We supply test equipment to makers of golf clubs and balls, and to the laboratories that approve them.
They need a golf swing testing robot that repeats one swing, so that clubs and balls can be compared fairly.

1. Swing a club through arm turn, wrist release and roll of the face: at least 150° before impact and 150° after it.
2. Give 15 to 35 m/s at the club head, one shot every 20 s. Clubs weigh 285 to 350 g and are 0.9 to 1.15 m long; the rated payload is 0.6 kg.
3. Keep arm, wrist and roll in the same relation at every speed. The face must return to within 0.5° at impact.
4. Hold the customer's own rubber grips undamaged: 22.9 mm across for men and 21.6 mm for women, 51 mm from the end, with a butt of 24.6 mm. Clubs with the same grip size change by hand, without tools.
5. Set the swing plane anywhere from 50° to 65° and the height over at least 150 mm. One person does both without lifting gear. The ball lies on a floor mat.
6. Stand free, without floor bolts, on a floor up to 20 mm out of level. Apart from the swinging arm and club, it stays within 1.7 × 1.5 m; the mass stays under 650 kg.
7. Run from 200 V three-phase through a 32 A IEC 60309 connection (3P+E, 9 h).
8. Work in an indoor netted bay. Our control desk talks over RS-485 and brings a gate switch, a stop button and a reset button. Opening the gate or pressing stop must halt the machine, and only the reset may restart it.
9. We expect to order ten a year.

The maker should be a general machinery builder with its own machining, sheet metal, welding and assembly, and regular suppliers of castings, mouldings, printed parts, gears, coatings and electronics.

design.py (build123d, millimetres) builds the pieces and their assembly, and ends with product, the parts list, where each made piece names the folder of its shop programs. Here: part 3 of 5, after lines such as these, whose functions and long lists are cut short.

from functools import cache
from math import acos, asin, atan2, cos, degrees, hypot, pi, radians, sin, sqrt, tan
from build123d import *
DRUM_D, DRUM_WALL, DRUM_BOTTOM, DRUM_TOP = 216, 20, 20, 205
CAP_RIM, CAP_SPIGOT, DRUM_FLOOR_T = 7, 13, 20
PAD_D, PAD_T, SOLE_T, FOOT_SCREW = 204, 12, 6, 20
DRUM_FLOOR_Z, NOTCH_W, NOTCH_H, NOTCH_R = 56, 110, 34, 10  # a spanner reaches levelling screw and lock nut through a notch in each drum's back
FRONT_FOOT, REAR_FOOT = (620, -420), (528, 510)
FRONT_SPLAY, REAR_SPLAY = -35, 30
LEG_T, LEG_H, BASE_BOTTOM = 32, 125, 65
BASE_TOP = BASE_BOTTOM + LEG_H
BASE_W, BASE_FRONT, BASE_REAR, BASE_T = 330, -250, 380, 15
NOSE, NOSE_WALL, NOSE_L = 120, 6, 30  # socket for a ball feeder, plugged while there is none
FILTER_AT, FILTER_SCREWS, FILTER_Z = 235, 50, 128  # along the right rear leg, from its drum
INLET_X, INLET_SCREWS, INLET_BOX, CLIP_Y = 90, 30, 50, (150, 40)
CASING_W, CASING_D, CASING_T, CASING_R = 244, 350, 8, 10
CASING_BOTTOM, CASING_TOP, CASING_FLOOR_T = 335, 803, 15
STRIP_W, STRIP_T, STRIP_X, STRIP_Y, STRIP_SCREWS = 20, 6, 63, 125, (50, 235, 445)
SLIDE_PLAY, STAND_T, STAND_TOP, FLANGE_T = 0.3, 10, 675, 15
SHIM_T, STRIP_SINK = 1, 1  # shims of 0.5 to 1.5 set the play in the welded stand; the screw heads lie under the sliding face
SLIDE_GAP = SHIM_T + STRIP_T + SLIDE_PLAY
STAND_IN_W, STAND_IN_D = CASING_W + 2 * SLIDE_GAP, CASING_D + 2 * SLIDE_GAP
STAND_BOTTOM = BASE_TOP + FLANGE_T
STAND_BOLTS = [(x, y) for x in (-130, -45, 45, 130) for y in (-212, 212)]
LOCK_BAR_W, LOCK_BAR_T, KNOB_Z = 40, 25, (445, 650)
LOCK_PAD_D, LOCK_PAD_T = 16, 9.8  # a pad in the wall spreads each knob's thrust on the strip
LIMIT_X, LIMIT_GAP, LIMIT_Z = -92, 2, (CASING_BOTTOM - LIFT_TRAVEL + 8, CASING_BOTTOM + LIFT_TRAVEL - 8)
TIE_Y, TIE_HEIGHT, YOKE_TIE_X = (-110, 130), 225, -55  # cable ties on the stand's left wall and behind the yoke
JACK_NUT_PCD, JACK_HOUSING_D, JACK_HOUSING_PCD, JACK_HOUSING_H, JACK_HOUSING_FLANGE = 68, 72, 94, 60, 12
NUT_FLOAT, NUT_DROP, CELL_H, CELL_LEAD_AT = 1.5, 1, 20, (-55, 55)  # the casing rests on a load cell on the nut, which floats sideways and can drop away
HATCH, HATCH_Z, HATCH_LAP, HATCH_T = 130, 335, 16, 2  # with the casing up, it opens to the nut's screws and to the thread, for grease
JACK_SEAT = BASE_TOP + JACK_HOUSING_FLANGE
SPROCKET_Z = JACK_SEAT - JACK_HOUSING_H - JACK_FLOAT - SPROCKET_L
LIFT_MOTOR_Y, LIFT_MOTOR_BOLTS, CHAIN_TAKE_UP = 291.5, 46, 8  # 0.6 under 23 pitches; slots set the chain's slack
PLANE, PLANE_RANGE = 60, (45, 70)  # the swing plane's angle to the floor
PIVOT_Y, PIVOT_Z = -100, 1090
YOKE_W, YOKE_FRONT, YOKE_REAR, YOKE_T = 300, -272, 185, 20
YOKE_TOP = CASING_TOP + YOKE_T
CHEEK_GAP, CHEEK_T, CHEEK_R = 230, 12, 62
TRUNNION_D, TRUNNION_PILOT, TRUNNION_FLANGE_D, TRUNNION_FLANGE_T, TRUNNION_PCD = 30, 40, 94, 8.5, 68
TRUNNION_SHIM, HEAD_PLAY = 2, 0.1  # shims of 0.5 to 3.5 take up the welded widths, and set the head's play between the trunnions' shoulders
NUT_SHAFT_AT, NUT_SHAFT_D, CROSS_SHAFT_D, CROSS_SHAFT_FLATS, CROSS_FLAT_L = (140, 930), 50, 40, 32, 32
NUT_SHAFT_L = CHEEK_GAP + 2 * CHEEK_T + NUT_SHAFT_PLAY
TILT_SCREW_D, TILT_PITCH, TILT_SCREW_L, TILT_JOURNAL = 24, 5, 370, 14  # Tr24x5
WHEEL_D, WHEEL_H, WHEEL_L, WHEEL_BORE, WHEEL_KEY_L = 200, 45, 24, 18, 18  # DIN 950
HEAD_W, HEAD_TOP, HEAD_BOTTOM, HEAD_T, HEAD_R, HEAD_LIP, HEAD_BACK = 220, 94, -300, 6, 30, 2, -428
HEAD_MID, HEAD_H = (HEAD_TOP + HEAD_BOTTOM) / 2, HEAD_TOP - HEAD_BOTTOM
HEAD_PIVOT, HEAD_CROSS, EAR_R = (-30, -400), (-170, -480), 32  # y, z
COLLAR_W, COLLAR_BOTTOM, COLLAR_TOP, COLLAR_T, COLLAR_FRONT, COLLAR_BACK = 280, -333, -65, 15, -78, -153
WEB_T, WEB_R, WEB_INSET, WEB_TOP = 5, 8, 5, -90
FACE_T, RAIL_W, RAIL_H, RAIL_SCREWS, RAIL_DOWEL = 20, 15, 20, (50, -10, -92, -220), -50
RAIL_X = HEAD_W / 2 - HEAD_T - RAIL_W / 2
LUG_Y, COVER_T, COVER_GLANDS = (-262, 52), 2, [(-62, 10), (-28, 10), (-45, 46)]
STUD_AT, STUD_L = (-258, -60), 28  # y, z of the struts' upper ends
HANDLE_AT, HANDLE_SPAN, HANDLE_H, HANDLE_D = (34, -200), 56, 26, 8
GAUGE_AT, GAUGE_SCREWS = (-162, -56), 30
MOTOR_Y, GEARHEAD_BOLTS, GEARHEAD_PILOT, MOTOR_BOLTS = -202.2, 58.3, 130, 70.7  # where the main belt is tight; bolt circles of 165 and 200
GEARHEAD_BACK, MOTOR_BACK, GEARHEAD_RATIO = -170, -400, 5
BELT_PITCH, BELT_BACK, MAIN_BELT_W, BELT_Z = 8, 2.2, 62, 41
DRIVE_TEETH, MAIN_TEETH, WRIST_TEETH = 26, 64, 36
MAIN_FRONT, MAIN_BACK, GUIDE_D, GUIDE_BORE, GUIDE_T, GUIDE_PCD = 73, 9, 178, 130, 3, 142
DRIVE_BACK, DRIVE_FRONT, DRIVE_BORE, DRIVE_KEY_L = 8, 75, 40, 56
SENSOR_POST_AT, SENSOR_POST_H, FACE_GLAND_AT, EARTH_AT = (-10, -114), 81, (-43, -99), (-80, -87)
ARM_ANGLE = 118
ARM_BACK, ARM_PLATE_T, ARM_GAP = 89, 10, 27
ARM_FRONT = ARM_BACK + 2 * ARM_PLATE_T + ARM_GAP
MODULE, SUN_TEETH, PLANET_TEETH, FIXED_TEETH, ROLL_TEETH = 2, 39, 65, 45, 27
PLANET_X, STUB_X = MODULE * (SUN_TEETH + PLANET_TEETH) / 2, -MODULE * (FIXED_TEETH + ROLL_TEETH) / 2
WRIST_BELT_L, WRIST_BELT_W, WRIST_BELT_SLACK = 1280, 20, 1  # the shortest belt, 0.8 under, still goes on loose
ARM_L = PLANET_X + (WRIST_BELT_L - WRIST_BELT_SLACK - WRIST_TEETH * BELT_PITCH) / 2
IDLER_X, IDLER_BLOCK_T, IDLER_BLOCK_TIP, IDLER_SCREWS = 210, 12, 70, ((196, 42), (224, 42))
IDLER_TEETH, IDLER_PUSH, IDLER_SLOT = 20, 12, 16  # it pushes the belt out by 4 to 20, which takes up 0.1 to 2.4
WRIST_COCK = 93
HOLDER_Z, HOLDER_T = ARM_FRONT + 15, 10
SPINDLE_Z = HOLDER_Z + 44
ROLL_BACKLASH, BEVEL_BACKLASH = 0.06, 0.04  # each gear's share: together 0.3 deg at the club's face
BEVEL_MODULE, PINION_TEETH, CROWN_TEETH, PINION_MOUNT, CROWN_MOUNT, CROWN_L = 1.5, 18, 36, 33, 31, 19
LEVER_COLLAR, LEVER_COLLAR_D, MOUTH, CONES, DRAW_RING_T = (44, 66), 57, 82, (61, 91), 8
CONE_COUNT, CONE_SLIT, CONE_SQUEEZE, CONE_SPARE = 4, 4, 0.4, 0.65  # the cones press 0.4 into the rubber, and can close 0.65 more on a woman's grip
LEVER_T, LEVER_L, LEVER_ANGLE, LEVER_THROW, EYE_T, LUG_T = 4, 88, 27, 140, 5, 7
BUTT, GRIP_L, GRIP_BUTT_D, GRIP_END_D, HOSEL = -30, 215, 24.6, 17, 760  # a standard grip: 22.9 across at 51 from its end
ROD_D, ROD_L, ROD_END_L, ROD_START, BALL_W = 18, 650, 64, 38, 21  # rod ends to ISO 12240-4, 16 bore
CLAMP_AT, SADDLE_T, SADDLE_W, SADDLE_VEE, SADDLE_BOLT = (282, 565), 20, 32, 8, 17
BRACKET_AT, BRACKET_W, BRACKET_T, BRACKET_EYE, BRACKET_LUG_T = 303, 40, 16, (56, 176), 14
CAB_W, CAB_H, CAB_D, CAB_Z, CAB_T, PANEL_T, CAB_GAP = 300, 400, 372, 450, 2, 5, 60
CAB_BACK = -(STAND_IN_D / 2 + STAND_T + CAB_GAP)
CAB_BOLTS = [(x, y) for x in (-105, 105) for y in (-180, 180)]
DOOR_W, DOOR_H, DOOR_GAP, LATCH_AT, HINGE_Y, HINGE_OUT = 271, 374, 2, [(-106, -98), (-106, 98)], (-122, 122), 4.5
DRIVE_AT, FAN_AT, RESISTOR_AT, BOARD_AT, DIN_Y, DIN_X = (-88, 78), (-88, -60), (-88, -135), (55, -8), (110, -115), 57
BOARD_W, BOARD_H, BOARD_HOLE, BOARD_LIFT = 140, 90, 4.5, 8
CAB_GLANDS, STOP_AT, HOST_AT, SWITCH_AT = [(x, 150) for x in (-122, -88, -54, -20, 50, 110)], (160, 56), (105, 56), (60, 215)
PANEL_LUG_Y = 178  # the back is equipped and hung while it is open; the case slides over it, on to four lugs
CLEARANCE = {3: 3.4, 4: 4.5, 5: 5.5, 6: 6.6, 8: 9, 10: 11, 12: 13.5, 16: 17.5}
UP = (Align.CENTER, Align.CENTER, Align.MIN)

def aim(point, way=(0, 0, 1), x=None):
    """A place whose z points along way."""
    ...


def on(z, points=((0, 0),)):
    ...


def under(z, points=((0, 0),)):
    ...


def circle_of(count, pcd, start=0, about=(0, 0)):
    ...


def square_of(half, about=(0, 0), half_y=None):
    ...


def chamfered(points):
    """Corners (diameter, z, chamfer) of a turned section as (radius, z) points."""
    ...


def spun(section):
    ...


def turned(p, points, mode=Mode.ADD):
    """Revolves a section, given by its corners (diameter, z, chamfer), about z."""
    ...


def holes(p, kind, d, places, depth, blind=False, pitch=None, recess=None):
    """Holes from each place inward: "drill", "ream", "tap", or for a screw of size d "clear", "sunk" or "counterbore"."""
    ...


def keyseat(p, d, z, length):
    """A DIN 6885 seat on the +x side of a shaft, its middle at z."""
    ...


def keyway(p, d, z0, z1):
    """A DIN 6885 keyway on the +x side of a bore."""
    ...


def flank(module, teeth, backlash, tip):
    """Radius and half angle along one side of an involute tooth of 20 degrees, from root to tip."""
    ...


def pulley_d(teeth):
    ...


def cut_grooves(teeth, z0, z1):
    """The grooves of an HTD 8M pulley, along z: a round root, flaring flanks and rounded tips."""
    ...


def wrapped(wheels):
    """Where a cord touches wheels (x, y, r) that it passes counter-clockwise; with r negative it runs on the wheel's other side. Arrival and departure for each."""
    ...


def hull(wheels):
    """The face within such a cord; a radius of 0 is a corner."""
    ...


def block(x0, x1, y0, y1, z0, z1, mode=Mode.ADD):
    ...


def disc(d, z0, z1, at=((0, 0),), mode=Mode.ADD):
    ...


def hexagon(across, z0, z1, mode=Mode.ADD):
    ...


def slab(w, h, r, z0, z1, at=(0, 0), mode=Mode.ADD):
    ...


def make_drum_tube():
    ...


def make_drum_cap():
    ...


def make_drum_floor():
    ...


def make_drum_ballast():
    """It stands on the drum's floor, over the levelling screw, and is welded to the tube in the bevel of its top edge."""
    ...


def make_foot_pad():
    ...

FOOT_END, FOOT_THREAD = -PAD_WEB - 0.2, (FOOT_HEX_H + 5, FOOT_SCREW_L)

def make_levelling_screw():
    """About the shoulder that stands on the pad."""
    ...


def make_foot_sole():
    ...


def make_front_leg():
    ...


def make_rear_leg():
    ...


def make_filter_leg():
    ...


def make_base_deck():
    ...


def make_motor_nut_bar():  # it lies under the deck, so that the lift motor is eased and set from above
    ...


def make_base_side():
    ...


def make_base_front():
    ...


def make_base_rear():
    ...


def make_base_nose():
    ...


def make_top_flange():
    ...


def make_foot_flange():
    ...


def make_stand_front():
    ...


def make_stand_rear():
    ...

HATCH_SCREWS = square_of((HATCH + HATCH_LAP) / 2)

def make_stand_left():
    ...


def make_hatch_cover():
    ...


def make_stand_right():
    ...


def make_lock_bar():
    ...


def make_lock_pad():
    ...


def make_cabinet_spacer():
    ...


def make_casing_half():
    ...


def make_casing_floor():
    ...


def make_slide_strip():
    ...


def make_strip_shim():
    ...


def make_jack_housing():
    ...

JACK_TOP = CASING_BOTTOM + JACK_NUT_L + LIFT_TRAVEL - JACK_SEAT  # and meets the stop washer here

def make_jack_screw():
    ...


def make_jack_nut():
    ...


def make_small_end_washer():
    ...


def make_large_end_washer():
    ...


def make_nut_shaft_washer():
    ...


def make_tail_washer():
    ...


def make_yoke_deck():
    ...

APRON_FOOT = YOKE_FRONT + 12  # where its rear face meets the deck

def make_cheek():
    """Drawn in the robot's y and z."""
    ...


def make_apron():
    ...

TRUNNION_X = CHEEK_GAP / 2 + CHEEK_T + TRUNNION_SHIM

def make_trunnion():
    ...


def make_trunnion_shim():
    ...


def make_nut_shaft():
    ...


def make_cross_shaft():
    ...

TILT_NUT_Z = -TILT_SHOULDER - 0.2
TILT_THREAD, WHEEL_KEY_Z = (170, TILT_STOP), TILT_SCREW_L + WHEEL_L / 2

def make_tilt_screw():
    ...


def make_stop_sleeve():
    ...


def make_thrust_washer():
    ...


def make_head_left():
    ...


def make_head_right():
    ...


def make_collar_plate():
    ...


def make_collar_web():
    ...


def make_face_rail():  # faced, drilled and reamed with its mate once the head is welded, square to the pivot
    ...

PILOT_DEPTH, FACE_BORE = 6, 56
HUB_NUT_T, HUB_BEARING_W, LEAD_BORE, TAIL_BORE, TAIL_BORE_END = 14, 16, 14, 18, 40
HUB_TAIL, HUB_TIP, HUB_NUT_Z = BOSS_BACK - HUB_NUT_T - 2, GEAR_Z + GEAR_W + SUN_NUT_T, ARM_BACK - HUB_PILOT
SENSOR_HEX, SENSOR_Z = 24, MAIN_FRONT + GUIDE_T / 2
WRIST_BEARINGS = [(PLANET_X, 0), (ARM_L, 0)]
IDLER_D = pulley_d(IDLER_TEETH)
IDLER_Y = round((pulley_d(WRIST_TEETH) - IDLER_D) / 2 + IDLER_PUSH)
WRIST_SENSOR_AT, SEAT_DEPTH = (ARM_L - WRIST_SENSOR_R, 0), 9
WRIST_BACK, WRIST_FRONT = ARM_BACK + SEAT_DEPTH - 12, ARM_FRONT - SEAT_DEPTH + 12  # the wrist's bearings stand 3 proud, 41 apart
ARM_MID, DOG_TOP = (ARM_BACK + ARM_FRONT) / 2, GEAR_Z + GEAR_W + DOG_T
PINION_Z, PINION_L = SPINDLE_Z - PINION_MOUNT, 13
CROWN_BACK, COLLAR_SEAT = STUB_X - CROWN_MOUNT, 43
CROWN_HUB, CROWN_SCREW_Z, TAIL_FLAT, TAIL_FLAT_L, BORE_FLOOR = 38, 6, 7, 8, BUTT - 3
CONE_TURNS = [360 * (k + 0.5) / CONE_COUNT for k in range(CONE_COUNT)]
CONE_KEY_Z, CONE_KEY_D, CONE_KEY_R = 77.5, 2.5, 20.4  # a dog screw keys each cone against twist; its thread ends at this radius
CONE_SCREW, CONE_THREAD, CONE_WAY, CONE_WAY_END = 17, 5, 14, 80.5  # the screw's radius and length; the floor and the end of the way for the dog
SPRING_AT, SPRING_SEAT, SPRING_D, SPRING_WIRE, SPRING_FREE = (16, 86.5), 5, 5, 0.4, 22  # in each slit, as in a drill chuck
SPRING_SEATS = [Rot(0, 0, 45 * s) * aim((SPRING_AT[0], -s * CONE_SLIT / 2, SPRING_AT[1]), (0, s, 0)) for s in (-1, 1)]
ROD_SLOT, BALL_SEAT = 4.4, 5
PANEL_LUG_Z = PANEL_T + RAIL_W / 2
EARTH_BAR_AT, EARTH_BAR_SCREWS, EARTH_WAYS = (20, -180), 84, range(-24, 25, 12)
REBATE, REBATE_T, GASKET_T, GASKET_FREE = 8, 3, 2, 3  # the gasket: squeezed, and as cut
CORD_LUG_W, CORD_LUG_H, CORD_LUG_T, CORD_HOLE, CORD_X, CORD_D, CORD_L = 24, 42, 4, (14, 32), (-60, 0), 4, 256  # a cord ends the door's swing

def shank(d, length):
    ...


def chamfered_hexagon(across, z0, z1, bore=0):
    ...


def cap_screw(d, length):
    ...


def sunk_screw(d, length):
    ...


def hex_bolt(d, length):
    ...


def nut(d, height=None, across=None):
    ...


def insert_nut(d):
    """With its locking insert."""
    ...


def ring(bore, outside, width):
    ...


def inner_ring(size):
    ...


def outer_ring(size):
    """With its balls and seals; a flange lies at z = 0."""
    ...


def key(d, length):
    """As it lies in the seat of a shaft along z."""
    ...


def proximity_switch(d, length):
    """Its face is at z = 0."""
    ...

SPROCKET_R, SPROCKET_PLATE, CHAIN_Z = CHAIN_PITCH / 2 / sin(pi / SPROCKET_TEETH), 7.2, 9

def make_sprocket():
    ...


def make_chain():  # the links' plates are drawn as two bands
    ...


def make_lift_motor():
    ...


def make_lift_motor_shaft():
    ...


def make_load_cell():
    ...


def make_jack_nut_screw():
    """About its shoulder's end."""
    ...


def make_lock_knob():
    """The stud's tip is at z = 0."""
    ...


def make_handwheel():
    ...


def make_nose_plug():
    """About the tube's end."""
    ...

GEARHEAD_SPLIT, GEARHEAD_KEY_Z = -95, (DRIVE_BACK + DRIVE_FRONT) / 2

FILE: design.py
def make_gearhead():
    with BuildPart() as p:
        disc(GEARHEAD_PILOT, -FACE_T, PILOT_DEPTH - FACE_T - 1)
        slab(142, 142, 12, -FACE_T - 18, -FACE_T)
        disc(138, GEARHEAD_BACK + 20, -FACE_T - 18)
        slab(176, 176, 22, GEARHEAD_BACK, GEARHEAD_BACK + 20)
        disc(10, -FACE_T - 18, -FACE_T, square_of(GEARHEAD_BOLTS), Mode.SUBTRACT)
        disc(12, GEARHEAD_BACK, GEARHEAD_BACK + 20, square_of(MOTOR_BOLTS), Mode.SUBTRACT)
        turned(p, [(0, GEARHEAD_BACK), (114.3, GEARHEAD_BACK), (114.3, GEARHEAD_BACK + 4), (60.1, GEARHEAD_BACK + 4), (60.1, GEARHEAD_SPLIT - 15.1), (70.1, GEARHEAD_SPLIT - 15.1), (70.1, GEARHEAD_SPLIT - 0.1), (100.1, GEARHEAD_SPLIT - 0.1), (100.1, -59.9), (48.1, -59.9), (48.1, 0), (0, 0)], Mode.SUBTRACT)
    return p.part


def make_gearhead_output():
    with BuildPart() as p:
        turned(p, [(0, GEARHEAD_SPLIT), (100, GEARHEAD_SPLIT), (100, -60), (48, -60), (48, DRIVE_BACK), (DRIVE_BORE, DRIVE_BACK), (DRIVE_BORE, DRIVE_FRONT - 0.5, 1), (0, DRIVE_FRONT - 0.5)])
        holes(p, "tap", 10, on(DRIVE_FRONT - 0.5), 22, blind=True)
        keyseat(p, DRIVE_BORE, GEARHEAD_KEY_Z, DRIVE_KEY_L)
    return p.part


def make_gearhead_input():
    with BuildPart() as p:
        turned(p, [(35, GEARHEAD_BACK + 8), (60, GEARHEAD_BACK + 8), (60, GEARHEAD_SPLIT - 15), (70, GEARHEAD_SPLIT - 15), (70, GEARHEAD_SPLIT - 0.2), (0, GEARHEAD_SPLIT - 0.2), (0, GEARHEAD_BACK + 62), (35, GEARHEAD_BACK + 62)])
        block(0, 20.8, -5, 5, GEARHEAD_BACK, GEARHEAD_BACK + 62, Mode.SUBTRACT)
    return p.part


MOTOR_PLUGS = {"power": (-45, -300), "brake": (45, -300), "encoder": (0, -378)}  # x, z of the sockets on top of the motor


def make_servo_motor():
    with BuildPart() as p:
        disc(114.3, GEARHEAD_BACK, GEARHEAD_BACK + 3)
        slab(176, 176, 22, GEARHEAD_BACK - 18, GEARHEAD_BACK)
        with BuildSketch(Plane.XY.offset(MOTOR_BACK + 45)):
            RegularPolygon(84, 8, major_radius=False, rotation=22.5)
        extrude(amount=GEARHEAD_BACK - 18 - MOTOR_BACK - 45)
        disc(120, MOTOR_BACK, MOTOR_BACK + 45)
        for x, z in MOTOR_PLUGS.values():
            with Locations(aim((x, 50, z), (0, 1, 0))):
                Cylinder(15, 55, align=UP)
        disc(CLEARANCE[12], GEARHEAD_BACK - 18, GEARHEAD_BACK, square_of(MOTOR_BOLTS), Mode.SUBTRACT)
        turned(p, [(0, MOTOR_BACK + 19.9), (35.1, MOTOR_BACK + 19.9), (35.1, -330.1), (90.1, -330.1), (90.1, -199.9), (35.1, -199.9), (35.1, GEARHEAD_BACK + 3), (0, GEARHEAD_BACK + 3)], Mode.SUBTRACT)
    return p.part


def make_servo_rotor():
    with BuildPart() as p:
        turned(p, [(0, MOTOR_BACK + 20), (35, MOTOR_BACK + 20), (35, -330), (90, -330), (90, -200), (35, -200), (35, GEARHEAD_BACK + 60, 1), (0, GEARHEAD_BACK + 60)])
        block(0, 20.5, -5, 5, GEARHEAD_BACK + 10, GEARHEAD_BACK + 55)  # its key
    return p.part


def make_drive_pulley():
    d = pulley_d(DRIVE_TEETH)
    with BuildPart() as p:
        turned(p, [(DRIVE_BORE, DRIVE_BACK, 0.5), (d, DRIVE_BACK), (d, DRIVE_FRONT), (DRIVE_BORE, DRIVE_FRONT, 0.5)])
        keyway(p, DRIVE_BORE, DRIVE_BACK, DRIVE_FRONT)
        cut_grooves(DRIVE_TEETH, DRIVE_BACK, DRIVE_FRONT)
    return p.part


def toothed_belt(wheels, width):
    """It lies on the pulleys' tips; the teeth are drawn along the free runs."""
    with BuildSketch(Plane.XY.offset(-width / 2)) as outline:
        add(hull([(x, y, r + BELT_BACK) for x, y, r in wheels]))
        add(hull(wheels), mode=Mode.SUBTRACT)
        touches = wrapped(wheels)
        for k, (_, start) in enumerate(touches):
            a, b = Vector(start), Vector(touches[(k + 1) % len(wheels)][0])
            way = (b - a).normalized()
            spots = [a + way * s for s in range(32, int((b - a).length) - 28, BELT_PITCH)]
            if spots:
                with Locations(*[Location(s, degrees(atan2(way.Y, way.X))) for s in spots]):
                    Polygon((-2.6, -0.5), (2.6, -0.5), (2.3, 2), (1, 3.4), (-1, 3.4), (-2.3, 2), align=None)
    extrude(outline.sketch, width)


def make_main_belt():
    with BuildPart() as p:
        toothed_belt([(0, 0, pulley_d(MAIN_TEETH) / 2), (0, MOTOR_Y, pulley_d(DRIVE_TEETH) / 2)], MAIN_BELT_W)
    return p.part


def make_wrist_belt():
    with BuildPart() as p:
        toothed_belt([*[(x, y, pulley_d(WRIST_TEETH) / 2) for x, y in WRIST_BEARINGS], (IDLER_X, IDLER_Y, IDLER_D / 2)], WRIST_BELT_W)
    return p.part


IDLER_RIM = WRIST_BELT_W / 2 + 1


def make_idler_stud():
    low, high = ARM_MID - IDLER_RIM, ARM_MID + IDLER_RIM + 0.1
    with BuildPart() as p:
        turned(p, [(0, low), (14, low), (14, low + 2.9), (10, low + 2.9), (10, high), (11, high), (11, ARM_FRONT), (8, ARM_FRONT), (8, ARM_FRONT + IDLER_BLOCK_T - 1, 0.6), (0, ARM_FRONT + IDLER_BLOCK_T - 1)])
    return p.part


def make_idler_roller():
    with BuildPart() as p:
        turned(p, [(15, -IDLER_RIM), (IDLER_D, -IDLER_RIM), (IDLER_D, IDLER_RIM), (10.1, IDLER_RIM), (10.1, 3 - IDLER_RIM), (15, 3 - IDLER_RIM)])
        cut_grooves(IDLER_TEETH, -IDLER_RIM, IDLER_RIM)
    return p.part


def bevel_gear(p, teeth, mate, mount, length, hub, bore):
    """A straight bevel gear on its back face, with a tooth on +x; its cones meet at z = mount."""
    cone, r = atan2(teeth, mate), BEVEL_MODULE * teeth / 2
    far, virtual, apex = r / sin(cone), teeth / cos(cone), Vector(0, 0, mount)

    def point(high, part=1.0):
        return 2 * part * (r + high * cos(cone)), mount - part * (r / tan(cone) - high * sin(cone))

    toe, foot = 1 - 8 / far, point(-2.2 * BEVEL_MODULE)
    turned(p, [(bore, 0), (hub, 0), (hub, foot[1]), foot, point(BEVEL_MODULE), point(BEVEL_MODULE, toe), point(-1.6 * BEVEL_MODULE, toe), (bore + 4, length), (bore, length)])
    side = flank(BEVEL_MODULE, virtual, BEVEL_BACKLASH, BEVEL_MODULE * (virtual / 2 + 1.2))
    rays = []
    for radius, half in [(q, a - pi / virtual) for q, a in side] + [(q, pi / virtual - a) for q, a in side[::-1]]:
        d, z = point(radius - BEVEL_MODULE * virtual / 2)
        rays.append(Vector(d / 2 * cos(half / cos(cone)), d / 2 * sin(half / cos(cone)), z) - apex)
    line = Vector(sin(cone), 0, -cos(cone))
    gap = Solid.make_loft([Wire.make_polygon([apex + ray * (reach / ray.dot(line)) for ray in rays]) for reach in (far - 8.6, far + 1)], ruled=True)
    add([Rot(0, 0, 360 * (k + 0.5) / teeth) * gap for k in range(teeth)], mode=Mode.SUBTRACT)


def make_bevel_pinion():
    with BuildPart() as p:
        bevel_gear(p, PINION_TEETH, CROWN_TEETH, PINION_MOUNT, PINION_L, 20, 10)  # its hub bears on the inner ring only
        keyway(p, 10, 0, PINION_L)
    return p.part


def make_bevel_crown():
    with BuildPart() as p:
        bevel_gear(p, CROWN_TEETH, PINION_TEETH, CROWN_MOUNT, CROWN_L, CROWN_HUB, 15)
        with Locations(Rot(0, 0, -CROWN_TURN) * aim((0, 0, CROWN_SCREW_Z), (1, 0, 0))):
            Cylinder(3, CROWN_HUB + 2, mode=Mode.SUBTRACT)
    return p.part


def make_eye_bolt():
    """Its eye turns about y, and its shank points to +z."""
    with BuildPart() as p:
        Cylinder(4, EYE_T, rotation=(90, 0, 0))
        disc(4, 0, 60)
        Cylinder(2.05, EYE_T, rotation=(90, 0, 0), mode=Mode.SUBTRACT)
    return p.part


def make_pivot_screw():
    """Its dog is the lever's pivot."""
    with BuildPart() as p:
        turned(p, [(0, -LUG_T - 3), (4, -LUG_T - 3, 0.3), (4, -LUG_T), (6, -LUG_T, 0.5), (6, 0), (0, 0)])
        hexagon(3, -3, 0, Mode.SUBTRACT)
    return p.part


def make_cone_screw():
    """About its shoulder's end."""
    with BuildPart() as p:
        turned(p, [*shank(3, CONE_THREAD), (4, 0), (4, DRAW_RING_T + 0.1), (7, DRAW_RING_T + 0.1), (7, DRAW_RING_T + 3, 0.3), (0, DRAW_RING_T + 3)])
        hexagon(2, DRAW_RING_T + 1.2, DRAW_RING_T + 3, Mode.SUBTRACT)
    return p.part


def make_cone_key():
    """About its thread's end."""
    with BuildPart() as p:
        turned(p, [(0, -2), (CONE_KEY_D, -2, 0.2), (CONE_KEY_D, 0), (4, 0, 0.4), (4, 4), (0, 4)])
        hexagon(2, 2, 4, Mode.SUBTRACT)
    return p.part


def make_draw_nut():
    """About the middle of its ball seat."""
    with BuildPart() as p:
        Sphere(BALL_SEAT)
        hexagon(7, -BALL_SEAT, 1.5, Mode.INTERSECT)
        disc(4, -BALL_SEAT, BALL_SEAT, mode=Mode.SUBTRACT)
    return p.part


def make_rod_end():
    """Its eye looks along x, and its shank points to +z."""
    with BuildPart() as p:
        add(Rot(0, 90, 0) * spun(chamfered([(0, -7), (39, -7, 2), (39, 7, 2), (0, 7)])))
        turned(p, [(0, 12), (13, 12), (21, 26), (21, ROD_END_L - 8), (0, ROD_END_L - 8)])
        chamfered_hexagon(22, ROD_END_L - 9, ROD_END_L)
        Sphere(14.3, mode=Mode.SUBTRACT)
        disc(16, ROD_START - 4, ROD_END_L, mode=Mode.SUBTRACT)
    return p.part


def make_rod_end_ball():
    with BuildPart() as p:
        Sphere(14.25)
        Cylinder(20, BALL_W, mode=Mode.INTERSECT)
        Cylinder(8, BALL_W, mode=Mode.SUBTRACT)
    return p.part

def make_angle_gauge():
    with BuildPart() as p:
        slab(40, 38, 4, 0, 27)
        slab(18, 26, 1, 26.5, 27, mode=Mode.SUBTRACT)
        disc(CLEARANCE[4], 0, 27, circle_of(2, GAUGE_SCREWS), Mode.SUBTRACT)
        disc(7.6, 23, 27, circle_of(2, GAUGE_SCREWS), Mode.SUBTRACT)
    return p.part


# ================================================================ the club (z along its shaft, the face toward +y)
CLUB_FACE = Plane(origin=(6, 8, HOSEL + 74), x_dir=(-sin(radians(16)), 0, cos(radians(16))), z_dir=(0, 1, 0))


def make_club_grip():
    with BuildPart() as p:
        turned(p, [(0, BUTT), (GRIP_BUTT_D, BUTT, 1), (GRIP_END_D, BUTT + GRIP_L), (15, BUTT + GRIP_L), (15, BUTT + 4), (0, BUTT + 4)])
    return p.part


def make_club_shaft():
    with BuildPart() as p:
        turned(p, [(12.6, BUTT + 4), (15, BUTT + 4), (15, BUTT + GRIP_L + 60), (8.6, HOSEL - 20), (8.6, HOSEL + 20), (5, HOSEL + 20)])
    return p.part


def make_club_ferrule():
    with BuildPart() as p:
        turned(p, [(8.6, HOSEL - 18), (11, HOSEL - 18), (15, HOSEL - 6), (14, HOSEL), (8.6, HOSEL)])
    return p.part


def make_club_head():
    with BuildPart() as p:
        for depth, along, across, shift in ((0, 52, 33, 0), (-11, 52, 33, 0)):
            with BuildSketch(CLUB_FACE.offset(depth)):
                Ellipse(along, across)
        loft()
        for depth, along, across in ((-10, 45, 28), (-28, 42, 25), (-46, 31, 18), (-58, 12, 7)):
            with BuildSketch(CLUB_FACE.offset(depth)):
                with Locations((-depth / 8, 0)):
                    Ellipse(along, across)
        loft()
        with BuildSketch(CLUB_FACE):
            Ellipse(47, 28)
        extrude(amount=-2, mode=Mode.SUBTRACT)
        disc(13, HOSEL, HOSEL + 34)
        disc(8.6, HOSEL, HOSEL + 20, mode=Mode.SUBTRACT)
    return p.part


def make_club_face():
    with BuildPart() as p:
        with BuildSketch(CLUB_FACE):
            Ellipse(47, 28)
        extrude(amount=-2)
    return p.part


# ================================================================ bought units of the cabinet
DIN_H = 7.5


def make_din_rail():
    """EN 60715, 35 x 7.5."""
    with BuildPart() as p:
        block(-85, 85, -13.5, 13.5, 0, DIN_H)
        block(-85, 85, -17.5, 17.5, DIN_H - 1, DIN_H)
        block(-85, 85, -12.5, 12.5, 1, DIN_H, Mode.SUBTRACT)
        disc(CLEARANCE[4], 0, 1, [(-70, 0), (70, 0)], Mode.SUBTRACT)
    return p.part


@cache
def din_unit(w, h, deep, poles):
    """A unit that clips on the rail, with a row of terminals above and below its raised middle."""
    with BuildPart() as p:
        block(-w / 2, w / 2, -h / 2, h / 2, 3, deep)
        block(-w / 2, w / 2, -h / 5, h / 5, deep, deep + 8)
        block(-w / 2, w / 2, -17.5, 17.5, DIN_H - 1, DIN_H, Mode.SUBTRACT)
        block(-w / 2, w / 2, -17, 17, 3, DIN_H, Mode.SUBTRACT)
        for y in (-20, 19):  # slots that free the catches
            block(-w / 2, w / 2, y, y + 1, 3, 24, Mode.SUBTRACT)
        for y in (-17.5, 16.5):
            block(-w / 2, w / 2, y, y + 1, DIN_H, 24, Mode.SUBTRACT)
        disc(6, deep - 2, deep, [(w * (k + 0.5) / poles - w / 2, s * (h / 2 - 5)) for k in range(poles) for s in (-1, 1)], Mode.SUBTRACT)
    return p.part


def make_servo_drive():
    with BuildPart() as p:
        block(-45, 45, -84, 84, 0, 3)
        block(-45, 45, -72, 72, 3, 195)
        for x in range(-36, 40, 12):
            block(x - 3, x + 3, -72, 72, 8, 60, Mode.SUBTRACT)
        disc(CLEARANCE[5], 0, 3, square_of(36, (0, 0), 78), Mode.SUBTRACT)
    return p.part


def make_brake_resistor():
    with BuildPart() as p:
        block(-54, 54, -20, 20, 0, 2)
        block(-42, 42, -20, 20, 2, 24)
        disc(16, 24, 31)  # its thermal switch
        disc(CLEARANCE[4], 0, 2, [(-48, 0), (48, 0)], Mode.SUBTRACT)
    return p.part


def make_fan():
    with BuildPart() as p:
        slab(80, 80, 4, 0, 25)
        disc(76, 0, 25, mode=Mode.SUBTRACT)
        disc(32, 0, 23)
        with PolarLocations(15, 4, 45):
            Box(25, 4, 3, align=(Align.MIN, Align.CENTER, Align.MIN))
        with Locations((0, 0, 13)), PolarLocations(25, 7):
            Box(23, 18, 1.2, rotation=(40, 0, 0))
        disc(CLEARANCE[4], 0, 25, square_of(35.75), Mode.SUBTRACT)
    return p.part


FILTER_GLAND = (60, 16, 27)


def make_mains_filter():
    """Its terminals lie in a closed case, with a cord grip at each end."""
    with BuildPart() as p:
        block(-FILTER_SCREWS - 7, FILTER_SCREWS + 7, -28, 28, 0, 2)
        slab(2 * FILTER_SCREWS - 16, 56, 4, 2, 39)
        slab(2 * FILTER_SCREWS - 14, 58, 5, 39, 44)
        with Locations(aim((0, *FILTER_GLAND[1:]), (1, 0, 0))):
            Cylinder(10, 2 * FILTER_GLAND[0])
        disc(CLEARANCE[5], 0, 2, [(-FILTER_SCREWS, 0), (FILTER_SCREWS, 0)], Mode.SUBTRACT)
    return p.part


INLET_GLANDS = ((-58, 24), (50, 14))  # reach and diameter, for the supply and for the base's earth lead


def make_mains_inlet():
    """IEC 60309-2, 32 A 3P+E, on its own terminal box: shroud 57.3, pins on 25, an earth pin of 8 at 9 h as its socket sees it, for 200 to 250 V."""
    floor = INLET_BOX + 6
    with BuildPart() as p:
        slab(75, 75, 6, 0, INLET_BOX)
        turned(p, [(0, INLET_BOX), (57.3, INLET_BOX), (57.3, floor + 46, 1), (50, floor + 46), (50, floor), (0, floor)])
        block(-2.5, 2.5, -32, -27, floor + 14, floor + 44)
        earth, *phases = circle_of(4, 25)
        disc(8, floor, floor + 45, [earth])
        disc(6, floor, floor + 44, phases)
        for reach, d in INLET_GLANDS:
            with Locations(aim((0, 0, INLET_BOX / 2), (reach, 0, 0))):
                Cylinder(d / 2, abs(reach), align=UP)
        disc(CLEARANCE[5], 0, INLET_BOX, square_of(INLET_SCREWS), Mode.SUBTRACT)
    return p.part


SWITCH_DEPTH = 62


def make_main_switch():
    """About the wall's outer face."""
    with BuildPart() as p:
        slab(48, 48, 4, -SWITCH_DEPTH, -CAB_T)
        disc(22, -CAB_T, 8)
    return p.part


def make_switch_handle():
    with BuildPart() as p:
        slab(60, 60, 5, 0, 4)
        disc(52, 4, 14)
        slab(50, 10, 3, 14, 27)
        with Locations(aim((17, 0, 20.5), (0, 1, 0))):
            Cylinder(3.5, 10, mode=Mode.SUBTRACT)  # for a padlock
        disc(22, 0, 10, mode=Mode.SUBTRACT)
    return p.part


def make_earth_bar():
    with BuildPart() as p:
        block(-EARTH_BAR_SCREWS / 2 - 8, EARTH_BAR_SCREWS / 2 + 8, -6, 6, 0, 10)
        disc(CLEARANCE[5], 0, 10, circle_of(2, EARTH_BAR_SCREWS), Mode.SUBTRACT)
        disc(6, 8, 10, [(x, 0) for x in EARTH_WAYS], Mode.SUBTRACT)
    return p.part


def make_stop_button():
    with BuildPart() as p:
        turned(p, [(0, -34), (20, -34), (20, -14), (22, -14), (22, 0), (29, 0), (29, 7), (18, 7), (18, 14), (38, 14), (38, 24, 4), (0, 24)])
    return p.part


def make_host_socket():
    with BuildPart() as p:
        turned(p, [(0, -18), (20, -18), (20, 0), (26, 0), (26, 3), (20, 3), (20, 14), (16, 14), (16, 4), (0, 4)])
    return p.part


def make_board_spacer():
    with BuildPart() as p:
        disc(6, 0, BOARD_LIFT)
        disc(3.2, 0, BOARD_LIFT, mode=Mode.SUBTRACT)
    return p.part


def hinge_half(z0, z1, side, foot):
    """About its pin, along z; the flank that is welded lies toward +x (side 1) or -x."""
    disc(8, z0, z1)
    block(*sorted((side * 1.5, side * 6)), 1, foot, z0, z1)


def make_hinge_pin():
    with BuildPart() as p:
        hinge_half(-24, 0, 1, HINGE_OUT + GASKET_T)
        disc(4.9, 0, 18)
    return p.part


def make_hinge_socket():
    with BuildPart() as p:
        hinge_half(0, 24, -1, HINGE_OUT)
        disc(5, 0, 20, mode=Mode.SUBTRACT)
    return p.part


def make_door_cord():
    """It hangs between its two lugs, with a knot behind each."""
    (a, b), r = CORD_X, 12
    bottom = (b - a - CORD_LUG_T) / 2 - r
    drop = (CORD_L - CORD_LUG_T - pi * (r + bottom)) / 2 + r + bottom
    left, right = a + CORD_LUG_T + r, b - r
    with BuildPart() as p:
        with BuildLine() as path:
            FilletPolyline((a - 4, 0), (left, 0), (left, -drop), (right, -drop), (right, 0), (b + CORD_LUG_T + 4, 0), radius=r)
        with BuildSketch(Plane.YZ.offset(a - 4)):
            Circle(CORD_D / 2)
        sweep(path=path.wire())
        for x, side in ((a, -1), (b + CORD_LUG_T, 1)):
            add(aim((x, 0, 0), (side, 0, 0)) * spun(chamfered([(0, 0), (14, 0, 2), (14, 9, 3), (0, 9)])))
    return p.part


def make_bonding_stud():
    with BuildPart() as p:
        turned(p, [(0, 0), (7.5, 0), (7.5, 1), (6, 1), (6, 10, 0.6), (0, 10)])
    return p.part


def make_door_knob():
    with BuildPart() as p:
        turned(p, [(0, -12), (6, -12, 0.6), (6, 0), (24, 0), (22, 3), (16, 5), (16, 10), (33, 15), (36, 20), (32, 26), (20, 30), (15, 30.3), (15, 29.5), (13, 29.5), (13, 31), (0, 31)])
        block(-0.8, 0.8, -3.5, 3.5, 24, 31, Mode.SUBTRACT)  # without its key it only spins
    return p.part


# ================================================================ places
FLIP = Rot(180, 0, 0)
HEAD = Pos(0, PIVOT_Y, PIVOT_Z) * Rot(PLANE, 0, 0) * Pos(0, -HEAD_PIVOT[0], -HEAD_PIVOT[1])
MOTOR = HEAD * Pos(0, MOTOR_Y)
HUB = HEAD * Rot(0, 0, 90)  # the fixed shaft's keys look up the plane
ARM = HEAD * Rot(0, 0, ARM_ANGLE)
WRIST_RATIO, STUB_RATIO, BEVEL_RATIO = SUN_TEETH / PLANET_TEETH, FIXED_TEETH / ROLL_TEETH, PINION_TEETH / CROWN_TEETH
PLANET = ARM * Pos(PLANET_X, 0) * Rot(0, 0, (ARM_ANGLE - 90) * WRIST_RATIO + 3 * 360 / PLANET_TEETH)
WRIST = ARM * Pos(ARM_L, 0)
HOLDER = WRIST * Rot(0, 0, -WRIST_COCK)
STUB_TURN = (180 / ROLL_TEETH - (WRIST_COCK - 180) * STUB_RATIO) % (360 / ROLL_TEETH)
STUB = HOLDER * Pos(STUB_X, 0) * Rot(0, 0, STUB_TURN)
SPINDLE = HOLDER * aim((0, 0, SPINDLE_Z), (1, 0, 0), (0, 1, 0))
CROWN_TURN = (180 / CROWN_TEETH - STUB_TURN * BEVEL_RATIO) % (360 / CROWN_TEETH)
CROWN = SPINDLE * Pos(0, 0, CROWN_BACK) * Rot(0, 0, CROWN_TURN)
TOGGLES = [SPINDLE, SPINDLE * Rot(0, 0, 180)]
CONE_PLACES = [SPINDLE * Rot(0, 0, turn) * Pos(CONE_SPARE, 0) for turn in CONE_TURNS]
CONE_SPRINGS = [at * SPRING_SEATS[1] * Pos(0, 0, -SPRING_SEAT) for at in CONE_PLACES]
PANEL = aim((0, CAB_BACK, CAB_Z), (0, -1, 0), (1, 0, 0))
TRAY = Pos(0, CAB_BACK, CAB_Z - CAB_H / 2) * Rot(0, 0, 180)
DOOR = PANEL * Pos(0, 0, CAB_D + GASKET_T)  # its outer face
HINGES = [DOOR * aim((DOOR_W / 2 + DOOR_GAP / 2, y, HINGE_OUT), (0, 1, 0), (1, 0, 0)) for y in HINGE_Y]
LATCHES = [DOOR * Pos(x, y) for x, y in LATCH_AT]
FEET = [(s * x, y) for x, y in (FRONT_FOOT, REAR_FOOT) for s in (-1, 1)]
SIDES = {"left": -1, "right": 1}


def spot(frame, x=0, y=0, z=0):
    return (frame * Pos(x, y, z)).position


def way(frame, x=0, y=0, z=1):
    return (spot(frame, x, y, z) - frame.position).normalized()


def within(frame, places):
    return [frame * at for at in places]


def leg_place(foot, splay, side):
    """The left leg is the right one turned over."""
    return Pos(side * foot[0], foot[1], BASE_BOTTOM + LEG_H / 2) * Rot(0, 90 - 90 * side, 0) * Rot(0, 0, splay)


def head_side(side, y, z, out=0):
    """On the head's side wall, looking out."""
    return HEAD * aim((side * (HEAD_W / 2 + out), y, z), (side, 0, 0), (0, 1, 0))


def bracket_place(side):
    along = Pos(side * FRONT_FOOT[0], FRONT_FOOT[1]) * Rot(0, 0, side * FRONT_SPLAY)
    return along * aim((-side * BRACKET_AT, 0, 0), (-1, 0, 0), (0, -1, 0))


def strut(side):
    """The lower ball, the upper ball, the lower rod's frame (z along it, y toward the upper rod), and the distance of the balls along the rods."""
    low = bracket_place(side) * aim((*BRACKET_EYE, side * (BRACKET_LUG_T / 2 + 3 + BALL_W / 2)), (0, 0, side))
    high = head_side(side, *STUD_AT, STUD_L + BALL_W / 2)
    line = high.position - low.position
    across = Vector(-1, 0, 0) - line.normalized() * Vector(-1, 0, 0).dot(line.normalized())
    lower = aim(low.position, line, across.normalized()) * Rot(degrees(asin(ROD_D / line.length)), 0, 0)
    return low, high, lower, sqrt(line.length**2 - ROD_D**2)


def rod_end_place(ball, along):
    return aim(ball.position, along, (way(ball) - along * way(ball).dot(along)).normalized())


STRUTS = {name: strut(side) for name, side in SIDES.items()}
UPPER_RODS = {name: lower * Pos(0, ROD_D, length) * FLIP for name, (_, _, lower, length) in STRUTS.items()}
SADDLE_BACK = ROD_D / 2 + ROD_D / sqrt(2) + SADDLE_T - SADDLE_VEE  # from the line on which the rods touch
CLAMPS = [(f"{name} {rod} rod", lower * aim((0, ROD_D / 2, z), (0, 1, 0), (1, 0, 0))) for name, (_, _, lower, _) in STRUTS.items() for rod, z in zip(("upper", "lower"), CLAMP_AT)]
CROSS_POINT, NUT_POINT = spot(HEAD, 0, *HEAD_CROSS), Vector(0, *NUT_SHAFT_AT)
TILT_SCREW = aim(CROSS_POINT, NUT_POINT - CROSS_POINT, (1, 0, 0))
NUT_SHAFT, CROSS_SHAFT = (aim(at, (1, 0, 0), way(TILT_SCREW)) for at in (NUT_POINT, CROSS_POINT))
TRUNNIONS = [aim((s * TRUNNION_X, PIVOT_Y, PIVOT_Z), (s, 0, 0), (0, 1, 0)) for s in (-1, 1)]
STRIPS = [aim((s * (CASING_W / 2 + SHIM_T), y, CASING_BOTTOM), (s, 0, 0), (0, s, 0)) for s in (-1, 1) for y in (-STRIP_Y, STRIP_Y)]
STRIPS += [aim((x, s * (CASING_D / 2 + SHIM_T), CASING_BOTTOM), (0, s, 0), (-s, 0, 0)) for s in (-1, 1) for x in (-STRIP_X, STRIP_X)]
KNOBS = [aim((CASING_W / 2 + SHIM_T + STRIP_T + LOCK_PAD_T, y, z), (1, 0, 0)) for y in (-STRIP_Y, STRIP_Y) for z in KNOB_Z]
LIMITS = [aim((LIMIT_X, CASING_D / 2 + LIMIT_GAP, z), (0, 1, 0)) for z in LIMIT_Z]
JACK, LIFT_MOTOR = Pos(0, 0, JACK_SEAT), Pos(0, LIFT_MOTOR_Y, BASE_TOP)
FILTER = leg_place(REAR_FOOT, REAR_SPLAY, 1) * aim((-FILTER_AT, -LEG_T / 2, FILTER_Z - BASE_BOTTOM - LEG_H / 2), (0, -1, 0), (1, 0, 0))
BASE_REAR_WALL = aim((0, BASE_REAR - BASE_T, BASE_BOTTOM + (LEG_H - BASE_T) / 2), (0, 1, 0), (-1, 0, 0))
INLET = BASE_REAR_WALL * Pos(-INLET_X, 0, BASE_T)
COVER = HEAD * Pos(0, 0, HEAD_BACK)
GLANDS = within(TRAY, under(0, [(-x, y) for x, y in CAB_GLANDS])) + within(COVER, under(0, COVER_GLANDS))
STOP, HOST, SWITCH = (TRAY * aim((CAB_W / 2, y, z), (1, 0, 0), (0, 0, 1)) for z, y in (STOP_AT, HOST_AT, SWITCH_AT))
PANEL_LUGS = [PANEL * aim((x, y, PANEL_LUG_Z), (x, 0, 0), (0, 0, 1)) for x, y in square_of(CAB_W / 2 - CAB_T, half_y=PANEL_LUG_Y)]
HATCH_COVER = aim((-STAND_IN_W / 2 - STAND_T, 0, HATCH_Z), (-1, 0, 0), (0, -1, 0))
CLIPS = [aim((BASE_W / 2, y, BASE_REAR_WALL.position.Z), (1, 0, 0), (0, 0, 1)) for y in CLIP_Y]
HANDLES = [head_side(s, *HANDLE_AT) for s in (-1, 1)]
PAD_TOP = SOLE_T + PAD_T
HOME_SENSOR = HEAD * aim((SENSOR_POST_AT[0], -GUIDE_D / 2 - 1, SENSOR_Z), (0, -1, 0))
WRIST_SENSOR = ARM * Pos(*WRIST_SENSOR_AT, ARM_BACK + ARM_PLATE_T) * FLIP
REAR_PLATE = ARM * Pos(0, 0, ARM_BACK + ARM_PLATE_T) * FLIP
BOARD = PANEL * Pos(*BOARD_AT, PANEL_T + BOARD_LIFT)
DIN_UNITS = {"Breaker": (0, 0, 54, 84, 68, 3), "Contactor": (51, 0, 45, 80, 82, 5), "Safety relay": (86, 0, 22.5, 100, 106, 3), "Power supply": (119, 0, 40, 110, 100, 4),
             "Control breaker": (0, 1, 54, 84, 68, 3), "Lift reverser": (52, 1, 45, 76, 80, 6), "Terminal block": (104, 1, 52, 56, 45, 5)}  # x, rail, width, height, depth, poles
CORD_Y, CORD_LUG_Z = CAB_H / 2 - CAB_T - CORD_HOLE[1], (CAB_D - CAB_T - REBATE_T, CAB_D + GASKET_T - CAB_T)
CORD_LUGS = [PANEL * aim((CORD_X[0] + CORD_LUG_T, CORD_Y + CORD_HOLE[1], CORD_LUG_Z[0]), (-1, 0, 0), (0, 0, -1)), PANEL * aim((CORD_X[1], CORD_Y - CORD_HOLE[1], CORD_LUG_Z[1]), (1, 0, 0), (0, 0, -1))]
BONDS = [PANEL * aim((CAB_W / 2 - CAB_T, -150, CAB_D - 70), (-1, 0, 0)), DOOR * Pos(90, -90, -CAB_T) * FLIP, BASE_REAR_WALL * Pos(-INLET_X + 75, 0, BASE_T)]  # earth studs on cabinet, door and base
TIES = [*[aim((-STAND_IN_W / 2 - STAND_T, y, TIE_HEIGHT), (-1, 0, 0), (0, 0, 1)) for y in TIE_Y], aim((YOKE_TIE_X, YOKE_REAR, CASING_TOP + YOKE_T / 2), (0, 1, 0), (-1, 0, 0))]
TIE_BODIES = ["base", "base", "casing"]
COPIES = {}  # name: [(body, place)]


def fit(name, body, piece, places):
    """Copies of a piece on one body, or each on its own."""
    places = places if isinstance(places, list) else [places]
    COPIES.setdefault(name, []).extend(zip(body if isinstance(body, list) else [body] * len(places), places))
    return [at * piece for at in places]


def din(name):
    x, rail, *sizes = DIN_UNITS[name]
    return fit(name, "base", din_unit(*sizes), PANEL * Pos(x, DIN_Y[rail], PANEL_T))


ARM_SEATS = [ARM * Pos(PLANET_X, 0, z) for z in (ARM_BACK, ARM_FRONT - SEAT_DEPTH)]
WRIST_SEATS = [WRIST * Pos(0, 0, z) for z in (WRIST_BACK, ARM_FRONT - SEAT_DEPTH)]
WRIST_PULLEYS = [at * Pos(0, 0, ARM_MID) for at in (PLANET, HOLDER)]
JACK_SEATS = [JACK * Pos(0, 0, z) for z in (-15, -JACK_HOUSING_H)]
HUB_SEATS = [HEAD * Pos(0, 0, z) for z in (MAIN_BACK, HUB_NUT_Z - HUB_BEARING_W)]
STUB_SEATS = [STUB * Pos(0, 0, HOLDER_Z - 1), STUB * Pos(0, 0, HOLDER_Z + HOLDER_T + 1) * FLIP]
SPROCKETS = [Pos(0, y, SPROCKET_Z) for y in (0, LIFT_MOTOR_Y)]
SMALL_ENDS = [*[at * FLIP for at in SPROCKETS], TILT_SCREW * Pos(0, 0, TILT_SCREW_L + WHEEL_L), PLANET * Pos(0, 0, ARM_BACK) * FLIP, WRIST * Pos(0, 0, WRIST_BACK) * FLIP, PLANET * Pos(0, 0, DOG_TOP)]
LARGE_ENDS = [JACK * Pos(0, 0, JACK_TOP), MOTOR * Pos(0, 0, DRIVE_FRONT)]
NUT_SHAFT_ENDS = [NUT_SHAFT * turn * Pos(0, 0, NUT_SHAFT_L / 2) for turn in (Rot(0, 0, 0), FLIP)]
SMALL_END_BODIES = ["jack", "lift motor", "tilt screw", "planet", "holder", "planet"]
LARGE_END_BODIES = ["jack", "drive pulley", "nut shaft", "nut shaft"]
LEVERS, DRAW_RODS, LATCH_BODIES = ["upper lever", "lower lever"], ["upper draw rod", "lower draw rod"], ["lower door knob", "upper door knob"]
CONE_BODIES = [f"cone {k + 1}" for k in range(CONE_COUNT)]
RODS = [f"{name} {rod} rod" for rod in ("lower", "upper") for name in SIDES]
ROD_PLACES = [lower for _, _, lower, _ in STRUTS.values()] + list(UPPER_RODS.values())
BALLS = [s[k] for k in (0, 1) for s in STRUTS.values()]
CLAMP_BOLTS = [(body, at * Pos(s * SADDLE_BOLT, 0)) for body, at in CLAMPS for s in (-1, 1)]
CLAMP_BOLT_BODIES = [body for body, _ in CLAMP_BOLTS]

if __name__ == "__main__":
    assembly = Compound(children=[
        *fit("Drum tube", "base", make_drum_tube(), on(DRUM_BOTTOM, FEET)),  # Drum tube
        *fit("Drum cap", "base", make_drum_cap(), on(DRUM_TOP - CAP_RIM, FEET)),  # Drum cap
        *fit("Drum floor", "base", make_drum_floor(), on(DRUM_FLOOR_Z, FEET)),  # Drum floor
        *fit("Drum ballast", "base", make_drum_ballast(), on(DRUM_FLOOR_Z + DRUM_FLOOR_T, FEET[2:])),  # Drum ballast
        *fit("Foot pad", "base", make_foot_pad(), on(SOLE_T, FEET)),  # Foot pad
        *fit("Foot sole", "base", make_foot_sole(), on(0, FEET)),  # Foot sole
        *fit("Levelling screw", "base", make_levelling_screw(), on(PAD_TOP, FEET)),  # Levelling screw
        *fit("Foot lock nut", "base", nut(FOOT_SCREW, 10), under(DRUM_FLOOR_Z, FEET)),  # Foot lock nut
        *fit("Pad washer", "base", make_tail_washer(), under(PAD_TOP + FOOT_END, FEET)),  # Pad washer
        *fit("Pad screw", "base", cap_screw(5, 12), under(PAD_TOP + FOOT_END - 3, FEET)),  # Pad screw
        *fit("Front leg", "base", make_front_leg(), [leg_place(FRONT_FOOT, FRONT_SPLAY, s) for s in (-1, 1)]),  # Front leg
        *fit("Rear leg", "base", make_rear_leg(), leg_place(REAR_FOOT, REAR_SPLAY, -1)),  # Rear leg
        *fit("Filter leg", "base", make_filter_leg(), leg_place(REAR_FOOT, REAR_SPLAY, 1)),  # Filter leg
        *fit("Base deck", "base", make_base_deck(), on(BASE_TOP - BASE_T)),  # Base deck
        *fit("Base side", "base", make_base_side(), [aim((s * (BASE_W / 2 - BASE_T), (BASE_FRONT + BASE_REAR) / 2, BASE_REAR_WALL.position.Z), (s, 0, 0), (0, 1, 0)) for s in (-1, 1)]),  # Base side
        *fit("Base front", "base", make_base_front(), aim((0, BASE_FRONT + BASE_T, BASE_REAR_WALL.position.Z), (0, -1, 0), (1, 0, 0))),  # Base front
        *fit("Base rear", "base", make_base_rear(), BASE_REAR_WALL),  # Base rear
        *fit("Base nose", "base", make_base_nose(), aim((0, BASE_FRONT, BASE_BOTTOM + LEG_H / 2), (0, -1, 0), (1, 0, 0))),  # Base nose
        *fit("Nose plug", "base", make_nose_plug(), aim((0, BASE_FRONT - NOSE_L, BASE_BOTTOM + LEG_H / 2), (0, -1, 0), (1, 0, 0))),  # Nose plug
        *fit("Foot flange", "base", make_foot_flange(), on(BASE_TOP)),  # Foot flange
        *fit("Top flange", "base", make_top_flange(), on(STAND_TOP - FLANGE_T)),  # Top flange
        *fit("Stand front", "base", make_stand_front(), aim((0, -STAND_IN_D / 2, STAND_BOTTOM), (0, -1, 0), (1, 0, 0))),  # Stand front
        *fit("Stand rear", "base", make_stand_rear(), aim((0, STAND_IN_D / 2, STAND_BOTTOM), (0, 1, 0), (-1, 0, 0))),  # Stand rear
        *fit("Stand left", "base", make_stand_left(), aim((-STAND_IN_W / 2, 0, STAND_BOTTOM), (-1, 0, 0), (0, -1, 0))),  # Stand left
        *fit("Stand right", "base", make_stand_right(), aim((STAND_IN_W / 2, 0, STAND_BOTTOM), (1, 0, 0), (0, 1, 0))),  # Stand right
        *fit("Lock bar", "base", make_lock_bar(), [aim((STAND_IN_W / 2 + STAND_T, y, STAND_BOTTOM), (1, 0, 0), (0, 1, 0)) for y in (-STRIP_Y, STRIP_Y)]),  # Lock bar
        *fit("Cabinet spacer", "base", make_cabinet_spacer(), within(PANEL, on(-CAB_GAP, CAB_BOLTS))),  # Cabinet spacer
        *fit("Stand bolt", "base", cap_screw(10, 30), on(STAND_BOTTOM, STAND_BOLTS)),  # Stand bolt
        *fit("Hatch cover", "base", make_hatch_cover(), HATCH_COVER),  # Hatch cover
        *fit("Hatch screw", "base", cap_screw(5, 10), within(HATCH_COVER, on(HATCH_T, HATCH_SCREWS))),  # Hatch screw
        *fit("Lock pad", "base", make_lock_pad(), [at * Pos(0, 0, -LOCK_PAD_T) for at in KNOBS]),  # Lock pad
        *fit("Lock knob", [f"knob {k + 1}" for k in range(4)], make_lock_knob(), KNOBS),  # Lock knob
        *fit("Limit switch", "base", proximity_switch(12, 45), LIMITS),  # Limit switch
        *fit("Limit switch nut", "base", nut(12, 4, 17), [at * Pos(0, 0, SLIDE_GAP + STAND_T - LIMIT_GAP) for at in LIMITS]),  # Limit switch nut
        *fit("Jack housing", "base", make_jack_housing(), JACK),  # Jack housing
        *fit("Jack housing screw", "base", cap_screw(8, 25), on(JACK_SEAT, circle_of(4, JACK_HOUSING_PCD, 45))),  # Jack housing screw
        *fit("Jack bearing outer", "base", outer_ring("6205"), JACK_SEATS),  # Jack bearing outer
        *fit("Jack bearing inner", "jack", inner_ring("6205"), JACK_SEATS),  # Jack bearing inner
        *fit("Jack screw", "jack", make_jack_screw(), JACK),  # Jack screw
        *fit("Sprocket", ["jack", "lift motor"], make_sprocket(), SPROCKETS),  # Sprocket
        *fit("Sprocket key", ["jack", "lift motor"], key(20, 22), [at * Pos(0, 0, 14.5) for at in SPROCKETS]),  # Sprocket key
        *fit("Chain", "base", make_chain(), on(SPROCKET_Z + CHAIN_Z)),  # Chain
        *fit("Lift motor", "base", make_lift_motor(), LIFT_MOTOR),  # Lift motor
        *fit("Lift motor shaft", "lift motor", make_lift_motor_shaft(), LIFT_MOTOR),  # Lift motor shaft
        *fit("Lift motor screw", "base", hex_bolt(8, 40), within(LIFT_MOTOR, on(12, square_of(LIFT_MOTOR_BOLTS)))),  # Lift motor screw
        *fit("Motor nut bar", "base", make_motor_nut_bar(), within(LIFT_MOTOR, on(-BASE_T, circle_of(2, 2 * LIFT_MOTOR_BOLTS)))),  # Motor nut bar
        *fit("Small end washer", SMALL_END_BODIES, make_small_end_washer(), SMALL_ENDS),  # Small end washer
        *fit("Small end screw", SMALL_END_BODIES, sunk_screw(8, 20), [at * Pos(0, 0, 7) for at in SMALL_ENDS]),  # Small end screw
        *fit("Large end washer", LARGE_END_BODIES[:2], make_large_end_washer(), LARGE_ENDS),  # Large end washer
        *fit("Nut shaft washer", "nut shaft", make_nut_shaft_washer(), NUT_SHAFT_ENDS),  # Nut shaft washer
        *fit("Large end screw", LARGE_END_BODIES, sunk_screw(10, 25), [at * Pos(0, 0, 8) for at in LARGE_ENDS + NUT_SHAFT_ENDS]),  # Large end screw
        *fit("Casing half", "casing", make_casing_half(), [aim((s * CASING_W / 2, 0, CASING_BOTTOM), (-s, 0, 0), (0, -s, 0)) for s in (-1, 1)]),  # Casing half
        *fit("Casing floor", "casing", make_casing_floor(), on(CASING_BOTTOM + CELL_H)),  # Casing floor
        *fit("Strip shim", "casing", make_strip_shim(), [at * Pos(0, 0, -SHIM_T) for at in STRIPS]),  # Strip shim
        *fit("Slide strip", "casing", make_slide_strip(), STRIPS),  # Slide strip
        *fit("Strip screw", "casing", sunk_screw(5, 14), [at * Pos(0, y, STRIP_T - STRIP_SINK) for at in STRIPS for y in STRIP_SCREWS]),  # Strip screw
        *fit("Jack nut", "casing", make_jack_nut(), on(CASING_BOTTOM)),  # Jack nut
        *fit("Load cell", "casing", make_load_cell(), on(CASING_BOTTOM)),  # Load cell
        *fit("Jack nut screw", "casing", make_jack_nut_screw(), under(CASING_BOTTOM + CELL_H, circle_of(4, JACK_NUT_PCD))),  # Jack nut screw
        *fit("Yoke deck", "casing", make_yoke_deck(), on(CASING_TOP)),  # Yoke deck
        *fit("Cheek", "casing", make_cheek(), [aim((x, 0, 0), (1, 0, 0), (0, 1, 0)) for x in (-CHEEK_GAP / 2 - CHEEK_T, CHEEK_GAP / 2)]),  # Cheek
        *fit("Apron", "casing", make_apron(), Pos(0, APRON_FOOT, YOKE_TOP) * Rot(PLANE, 0, 0)),  # Apron
        *fit("Trunnion", "casing", make_trunnion(), TRUNNIONS),  # Trunnion
        *fit("Trunnion shim", "casing", make_trunnion_shim(), [at * Pos(0, 0, -TRUNNION_SHIM) for at in TRUNNIONS]),  # Trunnion shim
        *fit("Trunnion bolt", "casing", hex_bolt(12, 25), [at * on_it for at in TRUNNIONS for on_it in on(TRUNNION_FLANGE_T + 2.5, circle_of(4, TRUNNION_PCD, 45))]),  # Trunnion bolt
        *fit("Trunnion washer", "casing", ring(13, 24, 2.5), [at * on_it for at in TRUNNIONS for on_it in on(TRUNNION_FLANGE_T, circle_of(4, TRUNNION_PCD, 45))]),  # Trunnion washer
        *fit("Nut shaft", "nut shaft", make_nut_shaft(), NUT_SHAFT),  # Nut shaft
        *fit("Cross shaft", "cross shaft", make_cross_shaft(), CROSS_SHAFT),  # Cross shaft
        *fit("Tilt screw", "tilt screw", make_tilt_screw(), TILT_SCREW),  # Tilt screw

        *fit("Thrust washer", "cross shaft", make_thrust_washer(), [TILT_SCREW * turn * Pos(0, 0, CROSS_SHAFT_FLATS / 2) for turn in (Rot(0, 0, 0), FLIP)]),  # Thrust washer
        *fit("Tilt washer", "tilt screw", ring(13, 24, 2.5), TILT_SCREW * Pos(0, 0, TILT_NUT_Z) * FLIP),  # Tilt washer
        *fit("Tilt nut", "tilt screw", insert_nut(12), TILT_SCREW * Pos(0, 0, TILT_NUT_Z - 2.5) * FLIP),  # Tilt nut
        *fit("Stop sleeve", "tilt screw", make_stop_sleeve(), TILT_SCREW),  # Stop sleeve
        *fit("Handwheel", "tilt screw", make_handwheel(), TILT_SCREW * Pos(0, 0, TILT_SCREW_L)),  # Handwheel
        *fit("Handwheel key", "tilt screw", key(WHEEL_BORE, WHEEL_KEY_L), TILT_SCREW * Pos(0, 0, WHEEL_KEY_Z)),  # Handwheel key
        *fit("Head left", "head", make_head_left(), HEAD * aim((-HEAD_W / 2, HEAD_MID, 0), (1, 0, 0), (0, 1, 0))),  # Head left
        *fit("Head right", "head", make_head_right(), HEAD * aim((HEAD_W / 2, HEAD_MID, 0), (-1, 0, 0), (0, -1, 0))),  # Head right
        *fit("Collar plate", "head", make_collar_plate(), [HEAD * Pos(0, 0, z) for z in (COLLAR_FRONT - COLLAR_T, COLLAR_BACK)]),  # Collar plate
        *fit("Collar web", "head", make_collar_web(), [HEAD * aim((0, COLLAR_BOTTOM + WEB_INSET, (COLLAR_FRONT + COLLAR_BACK) / 2), (0, 1, 0), (s, 0, 0)) for s in (-1, 1)]),  # Collar web
        *fit("Face rail", "head", make_face_rail(), within(HEAD, on(-FACE_T, [(-RAIL_X, 0), (RAIL_X, 0)]))),  # Face rail
